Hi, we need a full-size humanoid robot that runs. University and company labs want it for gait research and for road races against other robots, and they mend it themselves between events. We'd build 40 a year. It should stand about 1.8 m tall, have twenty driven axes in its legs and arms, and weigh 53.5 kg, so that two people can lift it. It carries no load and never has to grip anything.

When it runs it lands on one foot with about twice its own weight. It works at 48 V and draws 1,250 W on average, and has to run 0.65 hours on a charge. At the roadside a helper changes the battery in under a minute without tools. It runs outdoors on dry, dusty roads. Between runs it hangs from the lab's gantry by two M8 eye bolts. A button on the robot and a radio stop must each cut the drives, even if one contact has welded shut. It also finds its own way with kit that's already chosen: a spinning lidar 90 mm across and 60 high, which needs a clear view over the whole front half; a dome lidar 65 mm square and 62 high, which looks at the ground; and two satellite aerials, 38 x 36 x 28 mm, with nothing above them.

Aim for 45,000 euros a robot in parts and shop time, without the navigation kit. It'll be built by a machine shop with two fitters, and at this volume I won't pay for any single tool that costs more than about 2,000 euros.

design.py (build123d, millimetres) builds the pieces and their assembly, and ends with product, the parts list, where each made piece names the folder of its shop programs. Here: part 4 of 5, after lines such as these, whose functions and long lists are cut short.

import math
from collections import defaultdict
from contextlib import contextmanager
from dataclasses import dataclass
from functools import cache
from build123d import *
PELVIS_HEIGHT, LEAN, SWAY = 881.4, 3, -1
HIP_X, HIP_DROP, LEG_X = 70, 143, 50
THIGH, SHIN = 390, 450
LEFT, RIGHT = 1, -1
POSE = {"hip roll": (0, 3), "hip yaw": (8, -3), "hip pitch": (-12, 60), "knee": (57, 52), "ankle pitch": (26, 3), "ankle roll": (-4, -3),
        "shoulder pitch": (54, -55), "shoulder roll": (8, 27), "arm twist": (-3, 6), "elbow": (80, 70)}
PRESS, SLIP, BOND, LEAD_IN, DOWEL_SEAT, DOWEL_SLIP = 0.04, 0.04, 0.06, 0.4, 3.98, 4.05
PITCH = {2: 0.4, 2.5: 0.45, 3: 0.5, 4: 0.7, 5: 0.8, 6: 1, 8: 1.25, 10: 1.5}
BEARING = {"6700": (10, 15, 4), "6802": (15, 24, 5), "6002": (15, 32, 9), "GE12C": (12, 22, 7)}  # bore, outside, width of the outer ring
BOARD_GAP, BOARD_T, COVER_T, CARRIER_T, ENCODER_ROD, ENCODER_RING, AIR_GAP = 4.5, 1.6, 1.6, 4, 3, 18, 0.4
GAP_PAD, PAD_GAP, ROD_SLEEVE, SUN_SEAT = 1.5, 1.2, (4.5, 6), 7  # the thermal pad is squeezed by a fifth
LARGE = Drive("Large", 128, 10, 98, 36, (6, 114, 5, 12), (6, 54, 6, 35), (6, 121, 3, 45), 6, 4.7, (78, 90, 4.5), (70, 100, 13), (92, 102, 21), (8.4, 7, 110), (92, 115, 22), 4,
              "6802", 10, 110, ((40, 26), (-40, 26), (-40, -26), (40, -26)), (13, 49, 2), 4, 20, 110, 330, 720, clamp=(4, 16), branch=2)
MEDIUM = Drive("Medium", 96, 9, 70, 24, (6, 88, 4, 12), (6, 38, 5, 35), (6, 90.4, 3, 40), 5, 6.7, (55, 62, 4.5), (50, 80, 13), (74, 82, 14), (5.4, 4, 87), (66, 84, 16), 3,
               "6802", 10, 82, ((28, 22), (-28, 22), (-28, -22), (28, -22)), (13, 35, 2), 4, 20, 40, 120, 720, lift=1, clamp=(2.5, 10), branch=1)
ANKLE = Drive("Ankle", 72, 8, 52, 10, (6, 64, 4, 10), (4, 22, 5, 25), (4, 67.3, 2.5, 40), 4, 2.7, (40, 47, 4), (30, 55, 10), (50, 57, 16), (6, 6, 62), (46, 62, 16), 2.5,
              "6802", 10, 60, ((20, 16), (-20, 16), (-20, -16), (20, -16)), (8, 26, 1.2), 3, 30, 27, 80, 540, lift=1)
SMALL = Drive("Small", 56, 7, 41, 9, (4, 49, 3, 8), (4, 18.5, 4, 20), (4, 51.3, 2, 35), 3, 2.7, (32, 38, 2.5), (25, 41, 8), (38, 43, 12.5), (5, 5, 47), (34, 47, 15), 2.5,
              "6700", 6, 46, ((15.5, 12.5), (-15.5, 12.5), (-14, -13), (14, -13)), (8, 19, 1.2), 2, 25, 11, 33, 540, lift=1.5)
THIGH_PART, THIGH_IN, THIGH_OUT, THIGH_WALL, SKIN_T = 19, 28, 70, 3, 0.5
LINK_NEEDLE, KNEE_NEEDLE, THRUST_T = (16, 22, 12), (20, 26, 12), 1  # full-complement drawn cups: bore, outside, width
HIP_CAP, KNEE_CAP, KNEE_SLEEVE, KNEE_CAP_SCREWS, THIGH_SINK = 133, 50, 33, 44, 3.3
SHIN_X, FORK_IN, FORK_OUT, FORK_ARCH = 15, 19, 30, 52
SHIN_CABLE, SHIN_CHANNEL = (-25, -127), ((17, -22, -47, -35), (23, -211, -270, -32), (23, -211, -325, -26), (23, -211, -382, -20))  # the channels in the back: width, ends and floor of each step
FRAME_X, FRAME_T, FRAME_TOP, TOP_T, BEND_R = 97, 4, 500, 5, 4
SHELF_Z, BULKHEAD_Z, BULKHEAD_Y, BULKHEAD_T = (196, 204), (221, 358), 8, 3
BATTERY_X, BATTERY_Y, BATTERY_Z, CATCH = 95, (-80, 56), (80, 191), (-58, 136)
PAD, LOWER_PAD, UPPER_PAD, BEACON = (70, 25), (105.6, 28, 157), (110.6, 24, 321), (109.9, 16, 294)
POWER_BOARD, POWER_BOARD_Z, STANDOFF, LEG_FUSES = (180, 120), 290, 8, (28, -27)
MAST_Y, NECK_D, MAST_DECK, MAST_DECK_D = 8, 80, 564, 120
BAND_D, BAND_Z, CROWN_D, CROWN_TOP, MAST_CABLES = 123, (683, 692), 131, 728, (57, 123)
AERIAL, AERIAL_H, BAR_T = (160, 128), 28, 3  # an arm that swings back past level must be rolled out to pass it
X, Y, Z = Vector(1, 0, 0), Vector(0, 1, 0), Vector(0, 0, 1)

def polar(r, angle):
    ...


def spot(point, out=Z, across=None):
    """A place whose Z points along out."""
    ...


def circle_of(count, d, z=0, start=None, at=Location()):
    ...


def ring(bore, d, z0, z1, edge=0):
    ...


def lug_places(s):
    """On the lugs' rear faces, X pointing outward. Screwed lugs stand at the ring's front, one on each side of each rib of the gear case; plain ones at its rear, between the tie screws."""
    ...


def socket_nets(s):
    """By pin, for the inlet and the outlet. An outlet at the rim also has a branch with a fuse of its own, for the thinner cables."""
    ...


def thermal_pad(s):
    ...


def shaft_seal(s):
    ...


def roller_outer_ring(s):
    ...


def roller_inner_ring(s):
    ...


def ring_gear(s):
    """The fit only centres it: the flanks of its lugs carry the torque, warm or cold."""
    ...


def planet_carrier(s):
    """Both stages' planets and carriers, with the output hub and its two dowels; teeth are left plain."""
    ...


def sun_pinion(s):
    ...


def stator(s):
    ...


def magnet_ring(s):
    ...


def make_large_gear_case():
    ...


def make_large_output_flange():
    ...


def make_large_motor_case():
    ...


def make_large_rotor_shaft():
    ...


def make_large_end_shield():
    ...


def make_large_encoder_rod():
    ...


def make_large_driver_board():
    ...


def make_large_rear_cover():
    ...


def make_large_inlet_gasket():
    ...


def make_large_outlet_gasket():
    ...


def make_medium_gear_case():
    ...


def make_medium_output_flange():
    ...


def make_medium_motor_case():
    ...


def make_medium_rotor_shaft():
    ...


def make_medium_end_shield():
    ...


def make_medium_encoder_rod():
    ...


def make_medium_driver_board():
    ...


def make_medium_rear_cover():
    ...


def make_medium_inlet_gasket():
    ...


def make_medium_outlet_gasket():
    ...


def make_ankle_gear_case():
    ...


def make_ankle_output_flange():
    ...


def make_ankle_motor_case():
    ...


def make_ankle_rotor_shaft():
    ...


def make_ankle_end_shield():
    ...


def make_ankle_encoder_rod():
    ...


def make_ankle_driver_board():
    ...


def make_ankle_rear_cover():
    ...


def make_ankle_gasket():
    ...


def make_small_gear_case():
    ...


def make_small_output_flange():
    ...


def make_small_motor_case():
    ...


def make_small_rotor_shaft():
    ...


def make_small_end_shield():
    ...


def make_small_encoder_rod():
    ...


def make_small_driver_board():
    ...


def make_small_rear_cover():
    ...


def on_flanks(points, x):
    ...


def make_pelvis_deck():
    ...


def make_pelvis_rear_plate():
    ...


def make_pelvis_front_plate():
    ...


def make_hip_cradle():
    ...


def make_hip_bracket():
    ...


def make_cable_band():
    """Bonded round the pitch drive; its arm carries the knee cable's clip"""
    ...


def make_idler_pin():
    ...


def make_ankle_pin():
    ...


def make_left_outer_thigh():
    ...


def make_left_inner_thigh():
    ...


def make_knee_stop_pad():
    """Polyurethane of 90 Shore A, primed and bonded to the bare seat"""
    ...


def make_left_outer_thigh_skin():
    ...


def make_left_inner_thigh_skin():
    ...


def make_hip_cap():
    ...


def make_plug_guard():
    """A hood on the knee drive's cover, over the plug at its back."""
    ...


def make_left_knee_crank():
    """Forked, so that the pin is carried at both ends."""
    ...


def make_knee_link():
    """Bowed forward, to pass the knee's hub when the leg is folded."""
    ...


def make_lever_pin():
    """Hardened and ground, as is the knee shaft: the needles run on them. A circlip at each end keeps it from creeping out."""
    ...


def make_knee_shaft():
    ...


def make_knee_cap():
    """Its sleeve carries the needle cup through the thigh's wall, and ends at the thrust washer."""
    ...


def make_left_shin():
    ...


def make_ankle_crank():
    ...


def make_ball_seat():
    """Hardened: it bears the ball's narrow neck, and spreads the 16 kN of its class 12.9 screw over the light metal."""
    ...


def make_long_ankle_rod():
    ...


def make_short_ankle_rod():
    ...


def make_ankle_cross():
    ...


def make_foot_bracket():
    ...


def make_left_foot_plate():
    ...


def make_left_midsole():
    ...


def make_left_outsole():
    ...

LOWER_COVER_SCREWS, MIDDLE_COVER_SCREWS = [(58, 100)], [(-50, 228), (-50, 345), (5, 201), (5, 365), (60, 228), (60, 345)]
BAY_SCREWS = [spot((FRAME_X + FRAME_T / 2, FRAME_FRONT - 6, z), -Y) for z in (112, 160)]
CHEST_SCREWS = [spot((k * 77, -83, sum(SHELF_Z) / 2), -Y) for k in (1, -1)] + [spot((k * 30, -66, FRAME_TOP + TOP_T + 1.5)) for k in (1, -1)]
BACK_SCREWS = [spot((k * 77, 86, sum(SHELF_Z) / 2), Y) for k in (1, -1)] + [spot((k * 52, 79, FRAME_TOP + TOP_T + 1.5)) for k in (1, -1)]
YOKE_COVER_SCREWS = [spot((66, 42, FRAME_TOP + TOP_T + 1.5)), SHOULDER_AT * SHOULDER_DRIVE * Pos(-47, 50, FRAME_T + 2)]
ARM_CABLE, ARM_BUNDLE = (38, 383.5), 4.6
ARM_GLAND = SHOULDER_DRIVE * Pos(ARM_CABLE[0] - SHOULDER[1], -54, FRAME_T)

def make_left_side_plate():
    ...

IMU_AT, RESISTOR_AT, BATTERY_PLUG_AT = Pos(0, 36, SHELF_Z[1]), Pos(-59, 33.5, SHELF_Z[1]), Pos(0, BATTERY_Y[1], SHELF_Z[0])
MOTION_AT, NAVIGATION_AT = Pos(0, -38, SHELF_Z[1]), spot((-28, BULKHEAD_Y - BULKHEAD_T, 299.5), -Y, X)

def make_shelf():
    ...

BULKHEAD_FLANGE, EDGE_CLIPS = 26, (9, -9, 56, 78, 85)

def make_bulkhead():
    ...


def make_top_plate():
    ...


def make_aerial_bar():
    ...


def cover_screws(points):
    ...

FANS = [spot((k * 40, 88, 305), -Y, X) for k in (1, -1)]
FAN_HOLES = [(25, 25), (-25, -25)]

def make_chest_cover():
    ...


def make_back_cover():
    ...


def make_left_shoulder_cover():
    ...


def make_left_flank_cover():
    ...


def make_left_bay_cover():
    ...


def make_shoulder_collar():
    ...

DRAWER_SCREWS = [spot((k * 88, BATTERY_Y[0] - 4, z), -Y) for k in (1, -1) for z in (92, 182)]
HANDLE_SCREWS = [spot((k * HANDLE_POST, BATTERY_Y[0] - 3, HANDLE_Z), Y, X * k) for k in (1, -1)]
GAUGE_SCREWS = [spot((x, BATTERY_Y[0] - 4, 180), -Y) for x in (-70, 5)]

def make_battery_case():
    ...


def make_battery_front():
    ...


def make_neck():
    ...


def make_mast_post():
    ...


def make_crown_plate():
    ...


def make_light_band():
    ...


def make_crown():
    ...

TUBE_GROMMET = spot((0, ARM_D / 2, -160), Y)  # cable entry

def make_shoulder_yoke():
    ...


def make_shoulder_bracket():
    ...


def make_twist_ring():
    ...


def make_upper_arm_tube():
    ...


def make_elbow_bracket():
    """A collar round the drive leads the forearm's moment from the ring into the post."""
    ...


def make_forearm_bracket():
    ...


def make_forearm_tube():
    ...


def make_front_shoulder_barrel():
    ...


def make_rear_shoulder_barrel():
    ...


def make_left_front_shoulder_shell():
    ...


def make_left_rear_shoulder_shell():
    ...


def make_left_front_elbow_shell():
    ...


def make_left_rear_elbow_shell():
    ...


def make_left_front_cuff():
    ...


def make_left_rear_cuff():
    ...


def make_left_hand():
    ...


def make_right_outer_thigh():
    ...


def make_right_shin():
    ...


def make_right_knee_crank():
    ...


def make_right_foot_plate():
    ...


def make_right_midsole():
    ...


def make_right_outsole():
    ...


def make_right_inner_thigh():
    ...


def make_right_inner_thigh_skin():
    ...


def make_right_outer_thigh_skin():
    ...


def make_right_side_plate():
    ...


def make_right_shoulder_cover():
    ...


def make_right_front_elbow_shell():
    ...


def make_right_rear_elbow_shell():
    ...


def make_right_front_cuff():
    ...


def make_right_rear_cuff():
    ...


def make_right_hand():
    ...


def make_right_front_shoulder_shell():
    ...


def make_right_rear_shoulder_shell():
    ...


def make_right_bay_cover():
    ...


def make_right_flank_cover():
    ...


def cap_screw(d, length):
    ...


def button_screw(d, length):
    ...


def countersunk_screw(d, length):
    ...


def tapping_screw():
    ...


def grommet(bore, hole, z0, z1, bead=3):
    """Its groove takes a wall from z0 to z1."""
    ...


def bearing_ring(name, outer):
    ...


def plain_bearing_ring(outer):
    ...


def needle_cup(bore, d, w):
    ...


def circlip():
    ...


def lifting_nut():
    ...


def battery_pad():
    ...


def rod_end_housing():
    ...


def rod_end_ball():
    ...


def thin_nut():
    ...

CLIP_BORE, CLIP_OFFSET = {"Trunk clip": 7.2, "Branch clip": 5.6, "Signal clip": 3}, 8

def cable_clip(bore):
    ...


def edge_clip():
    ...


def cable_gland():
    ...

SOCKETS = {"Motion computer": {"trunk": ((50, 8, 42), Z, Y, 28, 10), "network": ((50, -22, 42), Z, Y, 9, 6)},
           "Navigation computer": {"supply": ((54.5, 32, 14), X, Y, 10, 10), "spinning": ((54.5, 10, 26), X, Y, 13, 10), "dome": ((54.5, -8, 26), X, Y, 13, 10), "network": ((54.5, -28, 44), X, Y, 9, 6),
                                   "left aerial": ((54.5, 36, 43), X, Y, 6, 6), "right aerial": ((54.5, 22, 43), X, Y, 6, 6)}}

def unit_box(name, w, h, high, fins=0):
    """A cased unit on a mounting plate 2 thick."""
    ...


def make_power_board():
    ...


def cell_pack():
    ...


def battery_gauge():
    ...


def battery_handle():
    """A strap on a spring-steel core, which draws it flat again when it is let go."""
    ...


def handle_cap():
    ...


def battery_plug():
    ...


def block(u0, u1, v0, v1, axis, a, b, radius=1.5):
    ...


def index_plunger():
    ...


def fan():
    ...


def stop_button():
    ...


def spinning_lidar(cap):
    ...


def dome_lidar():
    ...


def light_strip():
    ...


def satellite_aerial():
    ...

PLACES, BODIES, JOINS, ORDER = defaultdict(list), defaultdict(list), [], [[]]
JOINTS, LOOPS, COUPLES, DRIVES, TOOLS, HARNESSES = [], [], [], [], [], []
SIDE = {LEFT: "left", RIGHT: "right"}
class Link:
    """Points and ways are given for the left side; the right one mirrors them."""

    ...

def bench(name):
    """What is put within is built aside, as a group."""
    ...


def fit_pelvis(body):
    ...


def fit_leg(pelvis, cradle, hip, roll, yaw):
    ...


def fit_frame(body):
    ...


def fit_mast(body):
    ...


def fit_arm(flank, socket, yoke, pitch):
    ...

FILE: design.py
def fit_covers(body):
    for side in SIDE:
        flank = Link(body.body, body.frame, side)
        for cover, screws, pad in (("Left bay cover", LOWER_COVER_SCREWS, LOWER_PAD), ("Left flank cover", MIDDLE_COVER_SCREWS, UPPER_PAD)):
            panel = flank.put(cover, None, X, 110 if "bay" in cover else 20)
            flank.fasten("Button screw M3x5", cover_screws(screws), 20)
            flank.put("Hook-and-loop pad", spot(pad, X, Y), X, 20, glue=panel)
        flank.fasten("Cap screw M2x12", BAY_SCREWS, 20)
        if side == RIGHT:
            flank.put("Race beacon", spot(BEACON, X, Y), X, 20, glue=panel)
    body.put("Chest cover", None, -Y)
    with bench("back cover") as group:
        back = body.put("Back cover")
        body.fasten("Insert M3", [at * Pos(x, y) for at in FANS for x, y in FAN_HOLES], 30, press=back)  # all inserts are melted in
        body.fasten("Fan", FANS, 30)
        body.fasten("Button screw M3x20", [at * Pos(x, y, 15) for at in FANS for x, y in FAN_HOLES])
    body.step([group], Y, 22, Z * -60, Y * 80)
    body.fasten("Button screw M3x8", CHEST_SCREWS[:2] + BACK_SCREWS[:2], 20)
    body.fasten("Button screw M3x6", CHEST_SCREWS[2:] + BACK_SCREWS[2:], 20)
    with bench("battery") as group:
        case = body.put("Battery case")
        body.fasten("Insert M3", [at * Pos(0, 0, -4) for at in DRAWER_SCREWS], 20, press=case)
        body.fasten("Catch bush", on_flanks([CATCH], BATTERY_X), 20, glue=case)
        body.step([body.copy("Battery pack"), body.copy("Battery gauge")], -Y, 150)
        with bench("battery front") as front:
            body.put("Battery front")
            body.step([body.copy("Battery handle"), *(body.copy("Handle cap", at * Pos(0, 0, -4)) for at in HANDLE_SCREWS)], -Y, 20)
            body.fasten("Button screw M4x10", HANDLE_SCREWS, 20)
        body.step([front], -Y, 20)
        body.fasten("Button screw M3x8", DRAWER_SCREWS + GAUGE_SCREWS, 20)
    body.step([group], -Y, 160)
    body.fasten("Battery catch", on_flanks([CATCH], FRAME_X + FRAME_T), 25)


def assemble():
    body = Link("torso", Pos(0, 0, PELVIS_HEIGHT) * Rot(LEAN, SWAY, 0))
    legs = [fit_leg(*hip) for hip in fit_pelvis(body).values()]
    shoulders = fit_frame(body)
    for flank, *_ in shoulders.values():
        flank.put("Left shoulder cover", None, X, 30, Z * 150)
        flank.fasten("Button screw M3x6", YOKE_COVER_SCREWS, 20)
    fit_mast(body)
    arms = [fit_arm(*shoulder) for shoulder in shoulders.values()]
    fit_covers(body)
    wire_up(body, legs, arms)


def stride(left, right):
    """Joint values for each side's phase of the running cycle."""
    return {f"{SIDE[side]} {name}": angles[phase] - POSE[name][side == RIGHT] for side, phase in ((LEFT, left), (RIGHT, right)) for name, angles in GAIT.items()}


GAIT = {"hip roll": (3, -3, 0, 4), "hip yaw": (-3, 0, 8, 2), "hip pitch": (60, 38, -18, 50), "knee": (52, 72, 52, 125), "ankle pitch": (3, -34, 26, 5), "ankle roll": (-3, 3, -4, 0),
        "shoulder pitch": (-55, 0, 54, 0), "shoulder roll": (27, 15, 8, 18), "arm twist": (6, -8, -20, -5), "elbow": (70, 80, 100, 85)}


# VBAT, 48 V, 26 A in a run and 40 A at most: battery -> blind-mate connector -> power board J1.
# +48V, through two relays in series, fused 30 A a leg and 20 A an arm:
#   J2, J3 -> hip roll -> hip yaw -> hip pitch -> knee -> 16 A fuse -> upper ankle -> lower ankle; J4, J5 -> shoulder pitch -> 10 A fuse -> shoulder roll -> twist -> elbow.
#   Each chain carries its own CAN bus from the motion computer (J6), ended by 120 ohms behind a solder bridge on its last board, whose second socket stays empty.
#   Each drive's board feeds its motor and reads its two encoders and thermistor; there are no brakes.
#   Above 57 V a chopper burns what the motors give back in the brake resistor (J14), behind a 10 A fuse.
# Stop, in two channels, each with a contact of its own in the button (J9) and in the radio stop (J8):
#   +12V -> LOOPA -> COOL -> the brake resistor's thermal switch (J15) -> RUNA -> first relay; +12V -> LOOPB -> RUNB -> second relay and precharge relay.
#   The motion computer reads both channels, the rail (BUS), the point between the relays (WELD) and the chopper (DUTY).
#   Its watchdog contact takes +12V off ARM, which drops the relays, if the channels disagree, a contact has welded or the chopper stays on.
# +12V 3.4 A: motion computer J6, stop receiver J8, relays, light strip J10, fans J11 and J12, inertial unit J13.
# NAV12V 4.2 A and LIDAR12V 1.9 A: J7 -> navigation computer, which feeds and reads both lidars and both satellite aerials.

def feed(rail, bus, pins):
    return " ".join([rail] * pins + [f"CAN{bus}H"] + ["GND"] * pins + [f"CAN{bus}L"])


POWER_SOCKETS = {  # reference, kind, place on the board, nets by pin; no 12 V plug fits a 48 V socket
    "battery": ("J1", "XT90", (-60, -17), "GND VBAT"), "brake": ("J14", "XT60", (51, -51), "DUMP BRAKE48V"), "thermostat": ("J15", "JST PH 3", (79, -43), "COOL - RUNA"),
    "left leg": ("J2", "Mini-Fit 2x5", (-LEG_FUSES[0], -46), feed("LLEG48V", 1, 4)), "right leg": ("J3", "Mini-Fit 2x5", (LEG_FUSES[0], -46), feed("RLEG48V", 2, 4)),
    "left arm": ("J4", "Mini-Fit 2x4", (-15, 48), feed("LARM48V", 3, 3)), "right arm": ("J5", "Mini-Fit 2x4", (15, 48), feed("RARM48V", 4, 3)),
    "motion": ("J6", "Micro-Fit 2x9", (-58, 50), "+12V GND CAN1H CAN1L CAN2H CAN2L CAN3H CAN3L ARM CAN4H CAN4L IMUA IMUB RUNA BUS WELD DUTY RUNB"),
    "navigation": ("J7", "Micro-Fit 2x2", (-35, 50), "NAV12V GND LIDAR12V GND"), "receiver": ("J8", "JST PH 6", (-78, 41), "+12V GND LOOPA COOL LOOPB RUNB"),
    "stop": ("J9", "JST PH 5", (42, 54), "LOOPA +12V - +12V LOOPB"), "light": ("J10", "JST PH 2", (-33, 36), "+12V GND"),
    "left fan": ("J11", "JST PH 2", (-84, -12), "+12V GND"), "right fan": ("J12", "JST PH 2", (70, 48), "+12V GND"), "inertial": ("J13", "JST PH 4", (0, -42), "+12V GND IMUA IMUB")}


def harness(name, after, ends, holds, runs, wires=(), **more):
    HARNESSES.append({"name": name.capitalize(), "after": after, "ends": ends, "holds": holds, "runs": runs, "wires": list(wires), **more})


def port(drive, number, **more):
    return {"board": drive.board, "ref": f"J{number}", **more}


def outlet(name, **more):
    return {"board": "Power board-1", "ref": POWER_SOCKETS[name][0], **({"keyed": "left and right by label"} if " " in name else {}), **more}


def end_on(link, copy, by, at, out, row, **more):
    return {"on": copy, "by": by, "at": link.point(at), "out": link.way(out), "row": link.way(row), **more}


def tie(link, copy, at, along):
    return {"tie": copy, "at": link.point(at), "along": link.way(along)}


def tape(link, copy, at, along):
    return {"by": "tape", "on": copy, "at": link.point(at), "along": link.way(along)}


def edge_tie(torso, x):
    return tie(torso, f"Edge clip-{EDGE_CLIPS.index(x * torso.side) + 1}", (x, BULKHEAD_Y - BULKHEAD_T / 2, BULKHEAD_Z[1] + 6.1), Y)


def braided(*via):
    return {"via": list(via), "cover": "braid"}


def dressed(*via):
    return {"via": list(via), "cover": "twisted", "dressed": True}


def twisted_pair(*cores, mm2=0.22, d=2):
    return {"kind": f"2x{mm2} twisted pair PTFE robot cable", "d": d, "from": "a", "to": "b",
            "cores": [[net, str(a), str(b), colour, 0.05] for (net, a, b), colour in zip(cores, ("yellow", "green"))]}


def chain(amps, source, drive):
    """Supply and CAN pair from a drive's outlet, or a socket of the power board, to a drive's inlet; amps: rms over a stride."""
    given, taken = POWER_SOCKETS[source][3].split() if source in POWER_SOCKETS else socket_nets(source)[1], socket_nets(drive)[0]
    rail, half = "BRANCH48V" if drive.compact and "BRANCH48V" in given else given[0], len(given) // 2
    pins = lambda nets, net: [k + 1 for k, name in enumerate(nets) if name == net]
    rows = lambda here, there: [(there if here == there else f"{here}>{there}", a, b) for a, b in zip(pins(given, here), pins(taken, there))]
    plus, size = rows(rail, "+48V"), "AWG20 PTFE" if drive.compact else "AWG18 PTFE"
    wires = [[net, f"a.{a}", f"b.{b}", f"{size} {'black' if net == 'GND' else 'red'}", round(amps / len(plus), 1)] for net, a, b in plus + rows("GND", "GND")]
    pair = twisted_pair(*rows(given[half - 1], "CANH"), *rows(given[-1], "CANL"))
    if drive is SMALL:  # down the arms the four wires are twisted as one quad, under the braid too
        return {"wires": wires + [[net, f"a.{a}", f"b.{b}", f"AWG24 PTFE {colour}", signal] for net, a, b, colour, signal in pair["cores"]]}
    return {"wires": wires, "cables": [pair]}

def leads(nets, amps, size="AWG24"):
    """Wires pin for pin: supply and ground carry the current, the rest are signals."""
    colours = iter(2 * ["yellow", "green", "white", "blue", "orange", "brown", "grey", "violet"])
    return [[net, f"a.{k + 1}", f"b.{k + 1}", *([f"{size} PTFE {'black' if net == 'GND' else 'red'}", amps] if net == "GND" or "12V" in net else [f"AWG26 PTFE {next(colours)}", 0.05])]
            for k, net in enumerate(nets.split()) if net != "-"]


def wire_leg(shelf_clips, clips, pelvis, cradle, hip, thigh, shin, roll, yaw, pitch, knee, upper, lower):
    """Each cable is clipped at both sides of the joint that it crosses, so that no plug takes its flexing."""
    side, torso, after = SIDE[hip.side], pelvis.moved((-HIP_X, 0, 0)), clips["shin"]["by"]
    harness(f"{side} leg feed", "Top plate-1", {"a": outlet(f"{side} leg"), "b": port(roll, 1)}, {"t": shelf_clips[hip.side], "c": clips["deck"]},
            [braided("a", 72, torso.point((34, 56, 238)), "t", 140, *torso.points((33, 66, 150), (19, 77, 95)), "c", 115, *torso.points((14, 92, 52), (8, 135, 58)), "b")], **chain(22, f"{side} leg", LARGE))
    harness(f"{side} hip yaw cable", after, {"a": port(roll, 2), "b": port(yaw, 1)}, {"c": clips["pelvis"], "d": clips["outer"]},
            [braided("a", 130, *pelvis.points((70, 140, -32), (70, 105, 8)), "c", 140, *pelvis.points((80, 40, 16), (86, 42, -16)), cradle.point((60, 48, -34)), "d", 100,
                     *cradle.points((52, 44, 18), (70, 20, 22)), "b")], **chain(21, LARGE, MEDIUM))
    harness(f"{side} hip pitch cable", after, {"a": port(yaw, 2), "b": port(pitch, 1)}, {"c": clips["inner"], "d": clips["bracket"]},
            [braided("a", 90, *cradle.points((-64, 20, 22), (-50, 44, 18)), "c", 125, *cradle.points((-50, 54, -50), (-46, 40, -80)), "d", 70,
                     *hip.points((-35, -24, -69), (-22, -37, -73)), "b")], **chain(20, MEDIUM, LARGE))
    harness(f"{side} knee cable", after, {"a": port(pitch, 2), "b": port(knee, 1)}, {"h": clips["band"], "c": clips["thigh"]},
            [braided("a", 28, "h", 285, hip.point((-10, 45, -260)), *thigh.points((-40, 110, -140), (0, 85, -120)), "c", 85, thigh.point((88, 68, -101)), "b")], **chain(18, LARGE, LARGE))
    harness(f"{side} upper ankle cable", after, {"a": port(knee, 2), "b": port(upper, 1, fitted_in_place=True)},
            {"t": tape(thigh, thigh.piece, (31.2, -52, -265), Z), "c": clips["knee"], "s": clips["shin"],
             "g": {"by": thigh.grommets[0], "at": thigh.point((THIGH_IN + 2, 0, -THIGH)), "along": thigh.way(X)}},  # the braid ends here: in the knee shaft the fine wires twist singly
            [braided("a", 140, *thigh.points((92, -64, -182), (56, -54, -208), (36, -52, -232)), "t", 70, *thigh.points((34, -51, -282), (38, -46, -298)), "c", 92, *thigh.points((48, -14, -368), (46, -3, -386)), "g"),
             ["g", 165, thigh.point((-45, 0, -THIGH)), *shin.points((-56, -18, 0), (-34, -32, -16)), "s"],
             braided("s", 115, *shin.points((-26, -35, -62), (-58, -18, -70)), "b")], **chain(11, LARGE, ANKLE))
    harness(f"{side} lower ankle cable", after, {"a": port(upper, 2), "b": port(lower, 1)}, {"t": tape(shin, shin.piece, (SHIN_X - 1, SHIN_CABLE[0] - 4, SHIN_CABLE[1]), X)},
            [braided("a", 107, *shin.points((-58, -8, -116), (-30, *SHIN_CABLE)), "t", 81, *shin.points((30, *SHIN_CABLE), (58, -8, -140)), "b")], **chain(5.5, ANKLE, ANKLE))


def wire_arm(flank, socket, root, arm, elbow, pitch, roll, twist, bend):
    side, gland = SIDE[arm.side], {"by": socket.gland, "at": socket.point(ARM_GLAND.position + X * 6), "along": socket.way(X)}
    harness(f"{side} arm feed", "Top plate-1", {"a": outlet(f"{side} arm"), "b": port(pitch, 1)}, {"t": edge_tie(flank, 9)},
            [braided("a", 80, flank.point((11, 48, 348)), "t", 125, *flank.points((9, -30, 372), (14, -68, 405)), "b")], **chain(15, f"{side} arm", MEDIUM))
    harness(f"{side} shoulder cable", root.closed, {"a": port(pitch, 2), "b": port(roll, 2, fitted_in_place=True)}, {"g": gland, "t": tie(root, root.shell, (-15, 41.5, -33), Z)},
            [braided("a", 125, *socket.points((-174, 62, -18), (-150, 48, -52)), "g", 315, *socket.points((-60, 48, -100), (-25, 55, -120)), root.point((-20, 48, -65)), "t"),
             dressed("t", 40, root.point((-16, 50, -7)), "b")], **chain(6, MEDIUM, SMALL))
    harness(f"{side} twist cable", root.closed, {"a": port(roll, 1), "b": port(twist, 2, after=arm.collar)},
            {"t": tie(root, root.shell, (15, 41.5, -33), Z), "g": {"by": arm.grommet, "at": arm.point(TUBE_GROMMET.position - Y), "along": arm.way(Y)}},
            [dressed("a", 40, root.point((16, 50, -7)), "t"), braided("t", 188, *arm.points((10, 62, -110), (2, 66, -158)), "g", 62, arm.point((0, -6, -156)), "b")], **chain(4.4, SMALL, SMALL))
    harness(f"{side} elbow cable", arm.closed, {"a": port(twist, 1, after=arm.collar), "b": port(bend, 1)}, {},
            [dressed("a", 155, arm.point((-10, 12, -160)), *elbow.points((-10, 0, 57), (-20, 3, 42), (-35, 9, 30), (-46, 13, 20)), "b")], **chain(2.2, SMALL, SMALL))


def wire_torso(body):
    mast, after, nets = body.moved((0, MAST_Y, 0)), "Top plate-1", {name: socket[3] for name, socket in POWER_SOCKETS.items()}

    def on_unit(unit, name, by, **more):
        return end_on(body.within(MOTION_AT if unit == "Motion" else NAVIGATION_AT), f"{unit} computer-1", by, *SOCKETS[f"{unit} computer"][name][:3], **more)

    def from_board(name, end, length, points, amps, size="AWG24", step=after):
        harness(f"{name} cable", step, {"a": outlet(name), "b": end}, {}, [{"via": ["a", length, *body.points(*points), "b"], "cover": "twisted"}], leads(nets[name], amps, size=size))

    harness("battery cable", after, {"a": outlet("battery"), "b": end_on(body, "Battery connector-1", "lead", (19, 64, 174), X, Z, pitch=7)}, {},
            [["a", 120, *body.points((58, 42, 218), (52, 68, 198)), "b"]], [["GND", "a.1", "b.1", "AWG10 silicone black", 40], ["VBAT", "a.2", "b.2", "AWG10 silicone red", 40]])
    harness("brake cable", after, {"a": outlet("brake"), "b": end_on(body.within(RESISTOR_AT), "Brake resistor-1", "lead", (-22, 13.5, 14), Y, X, pitch=5)}, {},
            [{"via": ["a", 70, body.point((-66, 68, 229)), "b"], "cover": "twisted"}], [["DUMP", "a.1", "b.1", "AWG14 PTFE blue", 10], ["BRAKE48V", "a.2", "b.2", "AWG14 PTFE red", 10]])
    from_board("thermostat", end_on(body.within(RESISTOR_AT), "Brake resistor-1", "lead", (-20, 8, 24), Z, X), 36, ((-79, 40, 248),), 0.05)
    harness("motion cable", after, {"a": outlet("motion"), "b": on_unit("Motion", "trunk", "Micro-Fit 2x9")}, {"t": edge_tie(body, 56)},
            [braided("a", 76, body.point((55, 48, 350)), "t", 138, body.point((56, -28, 335)), "b")], leads(nets["motion"], 2.4, "AWG22"))
    from_board("navigation", on_unit("Navigation", "supply", "Micro-Fit 2x2"), 112, ((35, 45, 350), (42, 8, 362), (45, -9, 342)), 4.2, "AWG20")
    from_board("receiver", end_on(body, "Stop receiver-1", "lead", (71, -5, 318), Z, X), 118, ((71, 34, 344), (71, 8, 362)), 0.05)
    from_board("inertial", end_on(body, "Inertial unit-1", "lead", (0, 44, SHELF_Z[1] + 14), Z, X), 50, ((0, 41, 248),), 0.05)
    harness("stop cable", "@aerials", {"a": outlet("stop"), "b": end_on(body, "Stop button-1", "lead", (0, AERIAL[1], 487), -Z, X)},
            {"t": tape(body, "Medium motor case-4", (-42, 44.5, 426), Z), "c": body.stop_clip},
            [{"via": ["a", 95, body.point((-42, 48, 362)), "t", 105, body.point((-10, 44, 478)), "c", 80, body.point((0, 112, 476)), "b"], "cover": "sleeve"}], leads(nets["stop"], 0.2))
    from_board("light", end_on(mast, "Light strip-1", "lead", (*polar(58, 12), 688), (*polar(1, 102), 0), Z, pitch=3.5),
               460, ((40, 64, 350), (26, 53, 490), (26, 53, 670), (32, 48, 692), (42, 30, 692)), 0.2, step="@crown")
    for k, (side, at) in enumerate(zip(SIDE.values(), FANS)):
        x, y, z = at.position
        from_board(f"{side} fan", end_on(body, f"Fan-{k + 1}", "lead", (x, y - 10, z + 30), Z, X), 148, ((1.9 * x, 50, 345), (1.5 * x, 68, 378)), 0.17)
    harness("network cable", after, {"a": on_unit("Motion", "network", "JST GH 4"), "b": on_unit("Navigation", "network", "JST GH 4")}, {},
            [{"via": ["a", 45, body.point((46, -50, 266)), "b"], "cover": "twisted"}], leads("TXP TXN RXP RXN", 0))
    lidars = {"spinning": end_on(mast, "Spinning lidar-1", "lead", (*polar(36.5, MAST_CABLES[0]), MAST_DECK + 14), (*polar(1, MAST_CABLES[0]), 0), Z, pitch=1),
              "dome": end_on(mast, "Dome lidar-1", "lead", (-12, 32.5, 706), Y, X, pitch=1)}
    for (name, end), hole, x, lengths, amps in zip(lidars.items(), MAST_CABLES, EDGE_CLIPS[3:], ((100, 275), (120, 440)), (1.4, 0.6)):
        rising = [(*polar(52, hole), z) for z in ((495, 560) if name == "spinning" else (495, 560, 682))]
        harness(f"{name} lidar cable", "@crown", {"a": on_unit("Navigation", name, "Micro-Fit 2x3", fitted_in_place=True, keyed="by label"), "b": end}, {"t": edge_tie(body, x)},
                [braided("a", lengths[0], body.point((x - 8, -22, 335)), "t", lengths[1], body.point((x - 22, 62, 392)), *mast.points(*rising), "b")], leads("LIDAR12V GND", amps),
                cables=[twisted_pair((f"{way}P", pin, pin), (f"{way}N", pin + 1, pin + 1), mm2=0.14, d=1.7) for way, pin in (("TX", 3), ("RX", 5))])
    for k, (sign, side) in enumerate(SIDE.items()):
        x, y = AERIAL
        harness(f"{side} aerial cable", "@aerials", {"a": on_unit("Navigation", f"{side} aerial", "SMA", keyed="by label"), "b": end_on(body, f"Satellite aerial-{k + 1}", "lead", (sign * (x - 19), y - 15, 492), X * -sign, Y)},
                {"h": tape(body, "Top plate-1", (sign * 10, 78, FRAME_TOP - 1), Y), "t": tie(body, "Aerial bar-1", (sign * 70, y - 6, 503.5), X)},
                [["a", (285, 312)[k], *body.points((62, -36, 345), (66, 8, 370), (50, 74, 410), (sign * 10, 60, 478)), "h", 88, body.point((sign * 24, 112, 501)), "t", 75, "b"]],
                cables=[{"kind": "coax RG178", "d": 1.8, "from": "a", "to": "b", "amps": 0.02}])


def wire_up(body, legs, arms):
    for leg in legs:
        wire_leg(body.clips, **leg)
    for arm in arms:
        wire_arm(**arm)
    wire_torso(body)


# Bill of materials

AL7075, AL6061, AL5052, STEEL, BEARING_STEEL = "aluminium 7075-T6", "aluminium 6061-T6", "aluminium 5052-H32", "alloy steel 42CrMo4", "bearing steel 100Cr6"
EPDM, URETHANE = "rubber EPDM", "TPU"
BLACK, WHITE, ORANGE = "#1b1b1d anodised", "#ecece8 paint", "#f08a30 plastic"
ROD_END = "high-misalignment rod end, male M8, bore 8, 39 degrees"
STRAP_HANDLE = "pull-out strap handle 169 long with two end caps, M4 at 130, for 250 N"
SPINNING_LIDAR = "spinning lidar 90 x 60 with finned cap, 12 V 16 W"
CELL_PACK = "lithium-ion battery 13S4P 21700, 48 V 18 Ah 864 Wh, with protection board, thermistors, 40 A slow fuse, switch and gauge"
DRIVE_GRAMS = {LARGE: ("RB7013", 350, (282, 560, 32), (520, 175)), MEDIUM: ("RB5013", 270, (109, 235, 16), (215, 65)),
               ANKLE: ("RB3010", 120, (76, 120, 13), (136, 37)), SMALL: ("RB2508", 50, (32, 48, 5), (78, 24))}


def copies(piece, name):
    return [at * piece for at in PLACES[name]]


def made(folder, material, finish):
    return {"folder": folder, "material": material, "finish": finish}


def bought(name, finish, grams, **more):
    return {"bought": name, "finish": finish, "grams": grams, **more}


def thread(d, start, end, male=False, pitch=None):
    return {"male": male, "d": d, "pitch": pitch or PITCH[d], "from": list(start), "to": list(end)}


def standard_parts():
    norms = {"Cap": "ISO4762", "Button": "ISO7380", "Countersunk": "ISO10642"}
    special = {"6700": ("ball bearing 6700-2RS", 1), "6002": ("ball bearing 6002-2RS", 15), "GE12C": ("PTFE-lined spherical plain bearing GE12C", 8)}  # grams a ring
    words, strong = {name: name.split() for name in PLACES}, ["Cap screw M8x35", *("Cap screw M{}x{}".format(*s.clamp) for s in (LARGE, MEDIUM))]
    return {**{name: {"bought": f"{norms[w[0]]} {w[2]}" + " 12.9" * (name in strong)} for name, w in words.items() if w[0] in norms},
            **{name: {"bought": f"BEARING {w[1]}"} if w[1] not in special else
               bought("{}, {} x {} x {}".format(special[w[1]][0], *BEARING[w[1]]), "steel", special[w[1]][1]) for name, w in words.items() if w[0] == "Bearing"}}


def drive_parts(s):
    code, roller_grams, gear_grams, motor_grams = DRIVE_GRAMS[s]
    roller = "crossed roller bearing {}, {} x {} x {}".format(code, *s.roller)
    gears = f"two-stage planetary reducer kit {s.ratio}:1, {s.peak} N m peak, ring {s.gear[1]} x {s.gear[2]} with {len(lug_places(s))} lugs, knurled sun shank"
    motor = f"frameless brushless motor {s.stator[1]} x {s.stator[2]}, 48 V, {s.rated / s.ratio / 0.95:.2g} N m rated, with thermistor and solder pins"
    return {f"{s.name} roller bearing outer ring": bought(roller, "steel", 0.55 * roller_grams), f"{s.name} roller bearing inner ring": bought(roller, "steel", 0.45 * roller_grams),
            f"{s.name} ring gear": bought(gears, "steel", gear_grams[0]), f"{s.name} sun pinion": bought(gears, "steel", gear_grams[2]),
            f"{s.name} planet carrier": bought(gears, "steel", gear_grams[1], threads=[thread(s.output[2], q.position, q.position + Z * (s.z_plate - s.z_hub)) for q in circle_of(*s.output[:2], s.z_hub)]),
            f"{s.name} motor stator": bought(motor, "copper", motor_grams[0]), f"{s.name} motor rotor": bought(motor, "steel", motor_grams[1]),
            f"{s.name} shaft seal": bought("radial lip seal {} x {} x {}".format(*s.seal), "black rubber", round(s.seal[0] ** 2 / 700), material="rubber NBR"),
            f"{s.name} thermal pad": bought(f"thermal gap pad {GAP_PAD} thick, 6 W/mK", "grey rubber", 1, material="silicone")}


if __name__ == "__main__":
    assemble()
    assembly = Compound(children=[
        *copies(make_pelvis_rear_plate(), "Pelvis rear plate"),  # Pelvis rear plate
        *copies(make_large_gear_case(), "Large gear case"),  # Large gear case
        *copies(roller_outer_ring(LARGE), "Large roller bearing outer ring"),  # Large roller bearing outer ring
        *copies(roller_inner_ring(LARGE), "Large roller bearing inner ring"),  # Large roller bearing inner ring
        *copies(ring_gear(LARGE), "Large ring gear"),  # Large ring gear
        *copies(planet_carrier(LARGE), "Large planet carrier"),  # Large planet carrier
        *copies(cap_screw(4, 16), "Cap screw M4x16"),  # Cap screw M4x16
        *copies(shaft_seal(LARGE), "Large shaft seal"),  # Large shaft seal
        *copies(make_large_output_flange(), "Large output flange"),  # Large output flange
        *copies(make_large_motor_case(), "Large motor case"),  # Large motor case
        *copies(bearing_ring("6802", True), "Bearing 6802 outer ring"),  # Bearing 6802 outer ring
        *copies(bearing_ring("6802", False), "Bearing 6802 inner ring"),  # Bearing 6802 inner ring
        *copies(stator(LARGE), "Large motor stator"),  # Large motor stator
        *copies(make_large_rotor_shaft(), "Large rotor shaft"),  # Large rotor shaft
        *copies(magnet_ring(LARGE), "Large motor rotor"),  # Large motor rotor
        *copies(make_large_end_shield(), "Large end shield"),  # Large end shield
        *copies(ring(0, 2, 0, 6, 0.2), "Dowel 2x6"),  # Dowel 2x6
        *copies(ring(8, ENCODER_RING, 0, 2), "Rotor encoder magnet"),  # Rotor encoder magnet
        *copies(sun_pinion(LARGE), "Large sun pinion"),  # Large sun pinion
        *copies(make_large_encoder_rod(), "Large encoder rod"),  # Large encoder rod
        *copies(ring(ENCODER_ROD - PRESS, ROD_SLEEVE[0], 0, ROD_SLEEVE[1], 0.2), "Encoder sleeve"),  # Encoder sleeve
        *copies(ring(0, ENCODER_ROD, 0, 2, 0.15), "Output encoder magnet"),  # Output encoder magnet
        *copies(thermal_pad(LARGE), "Large thermal pad"),  # Large thermal pad
        *copies(make_large_driver_board(), "Large driver board"),  # Large driver board
        *copies(cap_screw(2.5, 6), "Cap screw M2.5x6"),  # Cap screw M2.5x6
        *copies(make_large_inlet_gasket(), "Large inlet gasket"),  # Large inlet gasket
        *copies(make_large_outlet_gasket(), "Large outlet gasket"),  # Large outlet gasket
        *copies(make_large_rear_cover(), "Large rear cover"),  # Large rear cover
        *copies(cap_screw(3, 45), "Cap screw M3x45"),  # Cap screw M3x45
        *copies(cap_screw(5, 12), "Cap screw M5x12"),  # Cap screw M5x12
        *copies(make_hip_cradle(), "Hip cradle"),  # Hip cradle
        *copies(cap_screw(6, 40), "Cap screw M6x40"),  # Cap screw M6x40
        *copies(make_medium_gear_case(), "Medium gear case"),  # Medium gear case
        *copies(roller_outer_ring(MEDIUM), "Medium roller bearing outer ring"),  # Medium roller bearing outer ring
        *copies(roller_inner_ring(MEDIUM), "Medium roller bearing inner ring"),  # Medium roller bearing inner ring
        *copies(ring_gear(MEDIUM), "Medium ring gear"),  # Medium ring gear
        *copies(planet_carrier(MEDIUM), "Medium planet carrier"),  # Medium planet carrier
        *copies(cap_screw(2.5, 10), "Cap screw M2.5x10"),  # Cap screw M2.5x10
        *copies(shaft_seal(MEDIUM), "Medium shaft seal"),  # Medium shaft seal
        *copies(make_medium_output_flange(), "Medium output flange"),  # Medium output flange
        *copies(make_medium_motor_case(), "Medium motor case"),  # Medium motor case
        *copies(stator(MEDIUM), "Medium motor stator"),  # Medium motor stator
        *copies(make_medium_rotor_shaft(), "Medium rotor shaft"),  # Medium rotor shaft
        *copies(magnet_ring(MEDIUM), "Medium motor rotor"),  # Medium motor rotor
        *copies(make_medium_end_shield(), "Medium end shield"),  # Medium end shield
        *copies(sun_pinion(MEDIUM), "Medium sun pinion"),  # Medium sun pinion
        *copies(make_medium_encoder_rod(), "Medium encoder rod"),  # Medium encoder rod
        *copies(thermal_pad(MEDIUM), "Medium thermal pad"),  # Medium thermal pad
        *copies(make_medium_driver_board(), "Medium driver board"),  # Medium driver board
        *copies(make_medium_inlet_gasket(), "Medium inlet gasket"),  # Medium inlet gasket
        *copies(make_medium_outlet_gasket(), "Medium outlet gasket"),  # Medium outlet gasket
        *copies(make_medium_rear_cover(), "Medium rear cover"),  # Medium rear cover
        *copies(cap_screw(3, 40), "Cap screw M3x40"),  # Cap screw M3x40
        *copies(cap_screw(2.5, 40), "Cap screw M2.5x40"),  # Cap screw M2.5x40
        *copies(cap_screw(4, 12), "Cap screw M4x12"),  # Cap screw M4x12
        *copies(make_pelvis_front_plate(), "Pelvis front plate"),  # Pelvis front plate
        *copies(bearing_ring("6002", True), "Bearing 6002 outer ring"),  # Bearing 6002 outer ring
        *copies(bearing_ring("6002", False), "Bearing 6002 inner ring"),  # Bearing 6002 inner ring
        *copies(make_idler_pin(), "Idler pin"),  # Idler pin
        *copies(ring(0, 4, 0, 12, 0.4), "Dowel 4x12"),  # Dowel 4x12
        *copies(make_pelvis_deck(), "Pelvis deck"),  # Pelvis deck
        *copies(cap_screw(5, 16), "Cap screw M5x16"),  # Cap screw M5x16
        *copies(make_hip_bracket(), "Hip bracket"),  # Hip bracket
        *copies(cap_screw(5, 35), "Cap screw M5x35"),  # Cap screw M5x35
        *copies(make_left_outer_thigh(), "Left outer thigh"),  # Left outer thigh
        *copies(make_left_shin(), "Left shin"),  # Left shin
        *copies(make_knee_shaft(), "Knee shaft"),  # Knee shaft
        *copies(make_knee_link(), "Knee link"),  # Knee link
        *copies(needle_cup(*LINK_NEEDLE), "Needle bearing"),  # Needle bearing
        *copies(make_lever_pin(), "Lever pin"),  # Lever pin
        *copies(circlip(), "Circlip"),  # Circlip
        *copies(make_left_knee_crank(), "Left knee crank"),  # Left knee crank
        *copies(make_foot_bracket(), "Foot bracket"),  # Foot bracket
        *copies(make_left_foot_plate(), "Left foot plate"),  # Left foot plate
        *copies(countersunk_screw(4, 25), "Countersunk screw M4x25"),  # Countersunk screw M4x25
        *copies(countersunk_screw(4, 12), "Countersunk screw M4x12"),  # Countersunk screw M4x12
        *copies(make_left_midsole(), "Left midsole"),  # Left midsole
        *copies(make_left_outsole(), "Left outsole"),  # Left outsole
        *copies(make_ankle_cross(), "Ankle cross"),  # Ankle cross
        *copies(plain_bearing_ring(True), "Bearing GE12C outer ring"),  # Bearing GE12C outer ring
        *copies(plain_bearing_ring(False), "Bearing GE12C inner ring"),  # Bearing GE12C inner ring
        *copies(make_ankle_pin(), "Ankle pin"),  # Ankle pin
        *copies(make_ankle_gear_case(), "Ankle gear case"),  # Ankle gear case
        *copies(roller_outer_ring(ANKLE), "Ankle roller bearing outer ring"),  # Ankle roller bearing outer ring
        *copies(roller_inner_ring(ANKLE), "Ankle roller bearing inner ring"),  # Ankle roller bearing inner ring
        *copies(ring_gear(ANKLE), "Ankle ring gear"),  # Ankle ring gear
        *copies(planet_carrier(ANKLE), "Ankle planet carrier"),  # Ankle planet carrier
        *copies(shaft_seal(ANKLE), "Ankle shaft seal"),  # Ankle shaft seal
        *copies(make_ankle_output_flange(), "Ankle output flange"),  # Ankle output flange
        *copies(make_ankle_motor_case(), "Ankle motor case"),  # Ankle motor case
        *copies(stator(ANKLE), "Ankle motor stator"),  # Ankle motor stator
        *copies(make_ankle_rotor_shaft(), "Ankle rotor shaft"),  # Ankle rotor shaft
        *copies(magnet_ring(ANKLE), "Ankle motor rotor"),  # Ankle motor rotor
        *copies(make_ankle_end_shield(), "Ankle end shield"),  # Ankle end shield
        *copies(sun_pinion(ANKLE), "Ankle sun pinion"),  # Ankle sun pinion
        *copies(make_ankle_encoder_rod(), "Ankle encoder rod"),  # Ankle encoder rod
        *copies(thermal_pad(ANKLE), "Ankle thermal pad"),  # Ankle thermal pad
        *copies(make_ankle_driver_board(), "Ankle driver board"),  # Ankle driver board
        *copies(make_ankle_gasket(), "Ankle gasket"),  # Ankle gasket
        *copies(make_ankle_rear_cover(), "Ankle rear cover"),  # Ankle rear cover
        *copies(make_small_gear_case(), "Small gear case"),  # Small gear case
        *copies(roller_outer_ring(SMALL), "Small roller bearing outer ring"),  # Small roller bearing outer ring
        *copies(roller_inner_ring(SMALL), "Small roller bearing inner ring"),  # Small roller bearing inner ring
        *copies(ring_gear(SMALL), "Small ring gear"),  # Small ring gear
        *copies(planet_carrier(SMALL), "Small planet carrier"),  # Small planet carrier
        *copies(shaft_seal(SMALL), "Small shaft seal"),  # Small shaft seal
        *copies(make_small_output_flange(), "Small output flange"),  # Small output flange
        *copies(make_small_motor_case(), "Small motor case"),  # Small motor case
        *copies(bearing_ring("6700", True), "Bearing 6700 outer ring"),  # Bearing 6700 outer ring
        *copies(bearing_ring("6700", False), "Bearing 6700 inner ring"),  # Bearing 6700 inner ring
        *copies(stator(SMALL), "Small motor stator"),  # Small motor stator
        *copies(make_small_rotor_shaft(), "Small rotor shaft"),  # Small rotor shaft
        *copies(magnet_ring(SMALL), "Small motor rotor"),  # Small motor rotor
        *copies(make_small_end_shield(), "Small end shield"),  # Small end shield
        *copies(sun_pinion(SMALL), "Small sun pinion"),  # Small sun pinion
        *copies(make_small_encoder_rod(), "Small encoder rod"),  # Small encoder rod
        *copies(thermal_pad(SMALL), "Small thermal pad"),  # Small thermal pad
        *copies(make_small_driver_board(), "Small driver board"),  # Small driver board
        *copies(cap_screw(2, 6), "Cap screw M2x6"),  # Cap screw M2x6
        *copies(make_small_rear_cover(), "Small rear cover"),  # Small rear cover
        *copies(cap_screw(2, 35), "Cap screw M2x35"),  # Cap screw M2x35
        *copies(cap_screw(3, 8), "Cap screw M3x8"),  # Cap screw M3x8
        *copies(make_ankle_crank(), "Ankle crank"),  # Ankle crank
        *copies(cap_screw(4, 10), "Cap screw M4x10"),  # Cap screw M4x10
        *copies(cap_screw(5, 25), "Cap screw M5x25"),  # Cap screw M5x25
        *copies(cap_screw(4, 20), "Cap screw M4x20"),  # Cap screw M4x20
        *copies(make_short_ankle_rod(), "Short ankle rod"),  # Short ankle rod
        *copies(rod_end_housing(), "Rod end"),  # Rod end
        *copies(rod_end_ball(), "Rod end ball"),  # Rod end ball
        *copies(thin_nut(), "Jam nut"),  # Jam nut
        *copies(cap_screw(8, 35), "Cap screw M8x35"),  # Cap screw M8x35
        *copies(make_ball_seat(), "Ball seat"),  # Ball seat
        *copies(make_long_ankle_rod(), "Long ankle rod"),  # Long ankle rod
        *copies(cap_screw(6, 35), "Cap screw M6x35"),  # Cap screw M6x35
        *copies(make_left_inner_thigh(), "Left inner thigh"),  # Left inner thigh
        *copies(make_knee_stop_pad(), "Knee stop pad"),  # Knee stop pad
        *copies(cap_screw(4, 50), "Cap screw M4x50"),  # Cap screw M4x50
        *copies(make_knee_cap(), "Knee cap"),  # Knee cap
        *copies(ring(KNEE_NEEDLE[0] + 0.2, KNEE_SLEEVE - 1, 0, THRUST_T), "Thrust washer"),  # Thrust washer
        *copies(needle_cup(*KNEE_NEEDLE), "Knee bearing"),  # Knee bearing
        *copies(grommet(5.2, 12, 1, 3.5, bead=1), "Knee strain relief"),  # Knee strain relief
        *copies(grommet(9, 12, 1, 3.5), "Knee grommet"),  # Knee grommet
        *copies(button_screw(2.5, 6), "Button screw M2.5x6"),  # Button screw M2.5x6
        *copies(make_left_inner_thigh_skin(), "Left inner thigh skin"),  # Left inner thigh skin
        *copies(make_left_outer_thigh_skin(), "Left outer thigh skin"),  # Left outer thigh skin
        *copies(make_hip_cap(), "Hip cap"),  # Hip cap
        *copies(button_screw(3, 10), "Button screw M3x10"),  # Button screw M3x10
        *copies(cable_clip(CLIP_BORE["Trunk clip"]), "Trunk clip"),  # Trunk clip
        *copies(button_screw(3, 8), "Button screw M3x8"),  # Button screw M3x8
        *copies(cable_clip(CLIP_BORE["Branch clip"]), "Branch clip"),  # Branch clip
        *copies(cable_clip(CLIP_BORE["Signal clip"]), "Signal clip"),  # Signal clip
        *copies(make_cable_band(), "Cable band"),  # Cable band
        *copies(make_plug_guard(), "Plug guard"),  # Plug guard
        *copies(make_right_outer_thigh(), "Right outer thigh"),  # Right outer thigh
        *copies(make_right_shin(), "Right shin"),  # Right shin
        *copies(make_right_knee_crank(), "Right knee crank"),  # Right knee crank
        *copies(make_right_foot_plate(), "Right foot plate"),  # Right foot plate
        *copies(make_right_midsole(), "Right midsole"),  # Right midsole
        *copies(make_right_outsole(), "Right outsole"),  # Right outsole
        *copies(make_right_inner_thigh(), "Right inner thigh"),  # Right inner thigh
        *copies(make_right_inner_thigh_skin(), "Right inner thigh skin"),  # Right inner thigh skin
        *copies(make_right_outer_thigh_skin(), "Right outer thigh skin"),  # Right outer thigh skin
        *copies(make_left_side_plate(), "Left side plate"),  # Left side plate
        *copies(lifting_nut(), "Lifting nut"),  # Lifting nut
        *copies(button_screw(5, 12), "Button screw M5x12"),  # Button screw M5x12
        *copies(make_right_side_plate(), "Right side plate"),  # Right side plate
        *copies(make_shelf(), "Shelf"),  # Shelf
        *copies(battery_pad(), "Battery pad"),  # Battery pad
        *copies(unit_box("Brake resistor", 65, 27, 24), "Brake resistor"),  # Brake resistor
        *copies(battery_plug(), "Battery connector"),  # Battery connector
        *copies(cap_screw(3, 16), "Cap screw M3x16"),  # Cap screw M3x16
        *copies(unit_box("Motion computer", 130, 76, 40, 18), "Motion computer"),  # Motion computer
        *copies(unit_box("Inertial unit", 28, 28, 14), "Inertial unit"),  # Inertial unit
        *copies(button_screw(4, 12), "Button screw M4x12"),  # Button screw M4x12
        *copies(make_bulkhead(), "Bulkhead"),  # Bulkhead
        *copies(edge_clip(), "Edge clip"),  # Edge clip
        *copies(unit_box("Navigation computer", 105, 105, 60, 19), "Navigation computer"),  # Navigation computer
        *copies(cap_screw(3, 6), "Cap screw M3x6"),  # Cap screw M3x6
        *copies(unit_box("Stop receiver", 36, 44, 16), "Stop receiver"),  # Stop receiver
        *copies(ring(3.2, 6, 0, STANDOFF), "Board spacer"),  # Board spacer
        *copies(make_power_board(), "Power board"),  # Power board
        *copies(cap_screw(3, 12), "Cap screw M3x12"),  # Cap screw M3x12
        *copies(make_top_plate(), "Top plate"),  # Top plate
        *copies(make_aerial_bar(), "Aerial bar"),  # Aerial bar
        *copies(satellite_aerial(), "Satellite aerial"),  # Satellite aerial
        *copies(stop_button(), "Stop button"),  # Stop button
        *copies(ring(16, 22, 0, 3), "Stop button nut"),  # Stop button nut
        *copies(button_screw(4, 8), "Button screw M4x8"),  # Button screw M4x8
        *copies(make_left_shoulder_cover(), "Left shoulder cover"),  # Left shoulder cover
        *copies(button_screw(3, 6), "Button screw M3x6"),  # Button screw M3x6
        *copies(make_right_shoulder_cover(), "Right shoulder cover"),  # Right shoulder cover
        *copies(make_neck(), "Neck"),  # Neck
        *copies(spinning_lidar(False), "Spinning lidar"),  # Spinning lidar
        *copies(spinning_lidar(True), "Spinning lidar cap"),  # Spinning lidar cap
        *copies(make_mast_post(), "Mast post"),  # Mast post
        *copies(button_screw(4, 10), "Button screw M4x10"),  # Button screw M4x10
        *copies(make_crown_plate(), "Crown plate"),  # Crown plate
        *copies(make_crown(), "Crown"),  # Crown
        *copies(dome_lidar(), "Dome lidar"),  # Dome lidar
        *copies(make_light_band(), "Light band"),  # Light band
        *copies(light_strip(), "Light strip"),  # Light strip
        *copies(cable_gland(), "Cable gland"),  # Cable gland
        *copies(make_shoulder_collar(), "Shoulder collar"),  # Shoulder collar
        *copies(make_shoulder_yoke(), "Shoulder yoke"),  # Shoulder yoke
        *copies(make_twist_ring(), "Twist ring"),  # Twist ring
        *copies(make_shoulder_bracket(), "Shoulder bracket"),  # Shoulder bracket
        *copies(make_upper_arm_tube(), "Upper arm tube"),  # Upper arm tube
        *copies(grommet(ARM_BUNDLE + 0.4, 12, -2.6, 0), "Arm grommet"),  # Arm grommet
        *copies(button_screw(3, 5), "Button screw M3x5"),  # Button screw M3x5
        *copies(make_elbow_bracket(), "Elbow bracket"),  # Elbow bracket
        *copies(make_left_front_elbow_shell(), "Left front elbow shell"),  # Left front elbow shell
        *copies(make_left_rear_elbow_shell(), "Left rear elbow shell"),  # Left rear elbow shell
        *copies(make_forearm_bracket(), "Forearm bracket"),  # Forearm bracket
        *copies(make_left_front_cuff(), "Left front cuff"),  # Left front cuff
        *copies(make_left_rear_cuff(), "Left rear cuff"),  # Left rear cuff
        *copies(make_forearm_tube(), "Forearm tube"),  # Forearm tube
        *copies(make_left_hand(), "Left hand"),  # Left hand
        *copies(tapping_screw(), "Wrist screw"),  # Wrist screw
        *copies(make_front_shoulder_barrel(), "Front shoulder barrel"),  # Front shoulder barrel
        *copies(make_rear_shoulder_barrel(), "Rear shoulder barrel"),  # Rear shoulder barrel
        *copies(make_left_front_shoulder_shell(), "Left front shoulder shell"),  # Left front shoulder shell
        *copies(make_left_rear_shoulder_shell(), "Left rear shoulder shell"),  # Left rear shoulder shell
        *copies(make_right_front_elbow_shell(), "Right front elbow shell"),  # Right front elbow shell
        *copies(make_right_rear_elbow_shell(), "Right rear elbow shell"),  # Right rear elbow shell
        *copies(make_right_front_cuff(), "Right front cuff"),  # Right front cuff
        *copies(make_right_rear_cuff(), "Right rear cuff"),  # Right rear cuff
        *copies(make_right_hand(), "Right hand"),  # Right hand
        *copies(make_right_front_shoulder_shell(), "Right front shoulder shell"),  # Right front shoulder shell
        *copies(make_right_rear_shoulder_shell(), "Right rear shoulder shell"),  # Right rear shoulder shell
        *copies(make_left_bay_cover(), "Left bay cover"),  # Left bay cover
        *copies(cap_screw(2, 12), "Cap screw M2x12"),  # Cap screw M2x12
        *copies(block(-PAD[0] / 2, PAD[0] / 2, -PAD[1] / 2, PAD[1] / 2, "z", 0, 2), "Hook-and-loop pad"),  # Hook-and-loop pad
        *copies(make_left_flank_cover(), "Left flank cover"),  # Left flank cover
        *copies(make_right_bay_cover(), "Right bay cover"),  # Right bay cover
        *copies(make_right_flank_cover(), "Right flank cover"),  # Right flank cover
        *copies(block(-50, 50, -11, 11, "z", 0, 16, 5), "Race beacon"),  # Race beacon
        *copies(make_chest_cover(), "Chest cover"),  # Chest cover
        *copies(make_back_cover(), "Back cover"),  # Back cover
        *copies(ring(3, 4, -4, 0), "Insert M3"),  # Insert M3
        *copies(fan(), "Fan"),  # Fan
        *copies(button_screw(3, 20), "Button screw M3x20"),  # Button screw M3x20
        *copies(make_battery_case(), "Battery case"),  # Battery case
        *copies(ring(5.2, 10, -10, 0, 0.5), "Catch bush"),  # Catch bush
        *copies(cell_pack(), "Battery pack"),  # Battery pack
        *copies(battery_gauge(), "Battery gauge"),  # Battery gauge
        *copies(battery_handle(), "Battery handle"),  # Battery handle
        *copies(handle_cap(), "Handle cap"),  # Handle cap
        *copies(make_battery_front(), "Battery front"),  # Battery front
        *copies(index_plunger(), "Battery catch"),  # Battery catch
    ])

    product = {
        "name": "Running bipedal humanoid robot",
        "yearly": 40,
        "pieces": {
            "Pelvis rear plate": made("pelvis_rear_plate", AL7075, BLACK),
            "Large gear case": made("large_gear_case", AL7075, BLACK),
            "Large output flange": made("large_output_flange", AL7075, BLACK),
            "Large motor case": made("large_motor_case", AL7075, BLACK),
            "Large rotor shaft": made("large_rotor_shaft", AL7075, "aluminium"),
            "Large end shield": made("large_end_shield", AL7075, BLACK),
            "Large encoder rod": made("large_encoder_rod", "stainless steel 304", "stainless steel"),
            "Large driver board": made("large_driver_board", "FR4", "green"),
            "Large inlet gasket": made("large_inlet_gasket", EPDM, "black rubber"),
            "Large outlet gasket": made("large_outlet_gasket", EPDM, "black rubber"),
            "Large rear cover": made("large_rear_cover", AL6061, BLACK),
            "Hip cradle": made("hip_cradle", AL7075, BLACK),
            "Medium gear case": made("medium_gear_case", AL7075, BLACK),
            "Medium output flange": made("medium_output_flange", AL7075, BLACK),
            "Medium motor case": made("medium_motor_case", AL7075, BLACK),
            "Medium rotor shaft": made("medium_rotor_shaft", AL7075, "aluminium"),
            "Medium end shield": made("medium_end_shield", AL7075, BLACK),
            "Medium encoder rod": made("medium_encoder_rod", "stainless steel 304", "stainless steel"),
            "Medium driver board": made("medium_driver_board", "FR4", "green"),
            "Medium inlet gasket": made("medium_inlet_gasket", EPDM, "black rubber"),
            "Medium outlet gasket": made("medium_outlet_gasket", EPDM, "black rubber"),
            "Medium rear cover": made("medium_rear_cover", AL6061, BLACK),
            "Pelvis front plate": made("pelvis_front_plate", AL7075, BLACK),
            "Idler pin": made("idler_pin", STEEL, "blackened steel"),
            "Pelvis deck": made("pelvis_deck", AL7075, BLACK),
            "Hip bracket": made("hip_bracket", AL7075, BLACK),
            "Left outer thigh": made("left_outer_thigh", AL7075, WHITE),
            "Left shin": made("left_shin", AL7075, WHITE),
            "Knee shaft": made("knee_shaft", BEARING_STEEL, "steel"),
            "Lever pin": made("lever_pin", BEARING_STEEL, "steel"),
            "Knee stop pad": made("knee_stop_pad", URETHANE, "black rubber"),
            "Knee link": made("knee_link", AL7075, BLACK),
            "Left knee crank": made("left_knee_crank", AL7075, BLACK),
            "Foot bracket": made("foot_bracket", AL7075, BLACK),
            "Left foot plate": made("left_foot_plate", AL7075, BLACK),
            "Left midsole": made("left_midsole", "foam", "#f0f0ea plastic"),
            "Left outsole": made("left_outsole", "rubber", "black rubber"),
            "Ankle cross": made("ankle_cross", STEEL, "blackened steel"),
            "Ankle pin": made("ankle_pin", STEEL, "blackened steel"),
            "Ankle gear case": made("ankle_gear_case", AL7075, BLACK),
            "Ankle output flange": made("ankle_output_flange", AL7075, BLACK),
            "Ankle motor case": made("ankle_motor_case", AL7075, BLACK),
            "Ankle rotor shaft": made("ankle_rotor_shaft", AL7075, "aluminium"),
            "Ankle end shield": made("ankle_end_shield", AL7075, BLACK),
            "Ankle encoder rod": made("ankle_encoder_rod", "stainless steel 304", "stainless steel"),
            "Ankle driver board": made("ankle_driver_board", "FR4", "green"),
            "Ankle gasket": made("ankle_gasket", EPDM, "black rubber"),

            "Ankle rear cover": made("ankle_rear_cover", AL6061, BLACK),
            "Small gear case": made("small_gear_case", AL7075, BLACK),
            "Small output flange": made("small_output_flange", AL7075, BLACK),
            "Small motor case": made("small_motor_case", AL7075, BLACK),
            "Small rotor shaft": made("small_rotor_shaft", AL7075, "aluminium"),
            "Small end shield": made("small_end_shield", AL7075, BLACK),
            "Small encoder rod": made("small_encoder_rod", "stainless steel 304", "stainless steel"),
            "Small driver board": made("small_driver_board", "FR4", "green"),
            "Small rear cover": made("small_rear_cover", AL6061, BLACK),
            "Ankle crank": made("ankle_crank", AL7075, BLACK),
            "Ball seat": made("ball_seat", STEEL, "blackened steel"),
            "Short ankle rod": made("short_ankle_rod", AL7075, BLACK),
            "Long ankle rod": made("long_ankle_rod", AL7075, BLACK),
            "Left inner thigh": made("left_inner_thigh", AL7075, WHITE),
            "Knee cap": made("knee_cap", AL7075, BLACK),
            "Left inner thigh skin": made("left_inner_thigh_skin", "PET", ORANGE),
            "Left outer thigh skin": made("left_outer_thigh_skin", "PET", ORANGE),
            "Hip cap": made("hip_cap", "PA12", WHITE),
            "Cable band": made("cable_band", "PA12", "black plastic"),
            "Plug guard": made("plug_guard", "PA12", "black plastic"),
            "Right outer thigh": made("right_outer_thigh", AL7075, WHITE),
            "Right shin": made("right_shin", AL7075, WHITE),
            "Right knee crank": made("right_knee_crank", AL7075, BLACK),
            "Right foot plate": made("right_foot_plate", AL7075, BLACK),
            "Right midsole": made("right_midsole", "foam", "#f0f0ea plastic"),
            "Right outsole": made("right_outsole", "rubber", "black rubber"),
            "Right inner thigh": made("right_inner_thigh", AL7075, WHITE),
            "Right inner thigh skin": made("right_inner_thigh_skin", "PET", ORANGE),
            "Right outer thigh skin": made("right_outer_thigh_skin", "PET", ORANGE),
            "Left side plate": made("left_side_plate", AL5052, BLACK),
            "Right side plate": made("right_side_plate", AL5052, BLACK),
            "Shelf": made("shelf", AL6061, BLACK),
            "Bulkhead": made("bulkhead", AL5052, BLACK),
            "Power board": made("power_board", "FR4", "green"),
            "Top plate": made("top_plate", AL6061, BLACK),
            "Aerial bar": made("aerial_bar", AL5052, BLACK),
            "Left shoulder cover": made("left_shoulder_cover", "PA12", WHITE),
            "Right shoulder cover": made("right_shoulder_cover", "PA12", WHITE),
            "Neck": made("neck", AL6061, BLACK),
            "Mast post": made("mast_post", AL6061, BLACK),
            "Crown plate": made("crown_plate", AL6061, BLACK),
            "Crown": made("crown", "PA12", "black plastic"),
            "Light band": made("light_band", "resin", "#4466ff plastic"),
            "Shoulder collar": made("shoulder_collar", "PA12", "black plastic"),
            "Shoulder yoke": made("shoulder_yoke", AL7075, BLACK),
            "Twist ring": made("twist_ring", AL7075, BLACK),
            "Shoulder bracket": made("shoulder_bracket", AL7075, BLACK),
            "Upper arm tube": made("upper_arm_tube", AL6061, WHITE),
            "Elbow bracket": made("elbow_bracket", AL7075, BLACK),
            "Left front elbow shell": made("left_front_elbow_shell", "PA12", WHITE),
            "Left rear elbow shell": made("left_rear_elbow_shell", "PA12", WHITE),
            "Forearm bracket": made("forearm_bracket", AL7075, BLACK),
            "Left front cuff": made("left_front_cuff", "PA12", WHITE),
            "Left rear cuff": made("left_rear_cuff", "PA12", WHITE),
            "Forearm tube": made("forearm_tube", AL6061, WHITE),
            "Left hand": made("left_hand", "PA12", "black plastic"),
            "Front shoulder barrel": made("front_shoulder_barrel", "PA12", WHITE),
            "Rear shoulder barrel": made("rear_shoulder_barrel", "PA12", WHITE),
            "Left front shoulder shell": made("left_front_shoulder_shell", "PA12", WHITE),
            "Left rear shoulder shell": made("left_rear_shoulder_shell", "PA12", WHITE),
            "Right front elbow shell": made("right_front_elbow_shell", "PA12", WHITE),
            "Right rear elbow shell": made("right_rear_elbow_shell", "PA12", WHITE),
            "Right front cuff": made("right_front_cuff", "PA12", WHITE),
            "Right rear cuff": made("right_rear_cuff", "PA12", WHITE),
            "Right hand": made("right_hand", "PA12", "black plastic"),
            "Right front shoulder shell": made("right_front_shoulder_shell", "PA12", WHITE),
            "Right rear shoulder shell": made("right_rear_shoulder_shell", "PA12", WHITE),
            "Left bay cover": made("left_bay_cover", "PA12", WHITE),
            "Left flank cover": made("left_flank_cover", "PA12", WHITE),
            "Right bay cover": made("right_bay_cover", "PA12", WHITE),
            "Right flank cover": made("right_flank_cover", "PA12", WHITE),
            "Chest cover": made("chest_cover", "PA12", WHITE),
            "Back cover": made("back_cover", "PA12", WHITE),
            "Battery case": made("battery_case", "PA12", "black plastic"),
            "Battery front": made("battery_front", "PA12", WHITE),
            "Rotor encoder magnet": bought("14-pole ring magnet 18 x 8 x 2", "nickel", 3),
            "Output encoder magnet": bought("diametral disc magnet 3 x 2", "nickel", 0.1),
            "Encoder sleeve": bought("polymer sleeve bearing 3 x 4.5 x 6", "grey plastic", 0.1, material="acetal (POM)"),
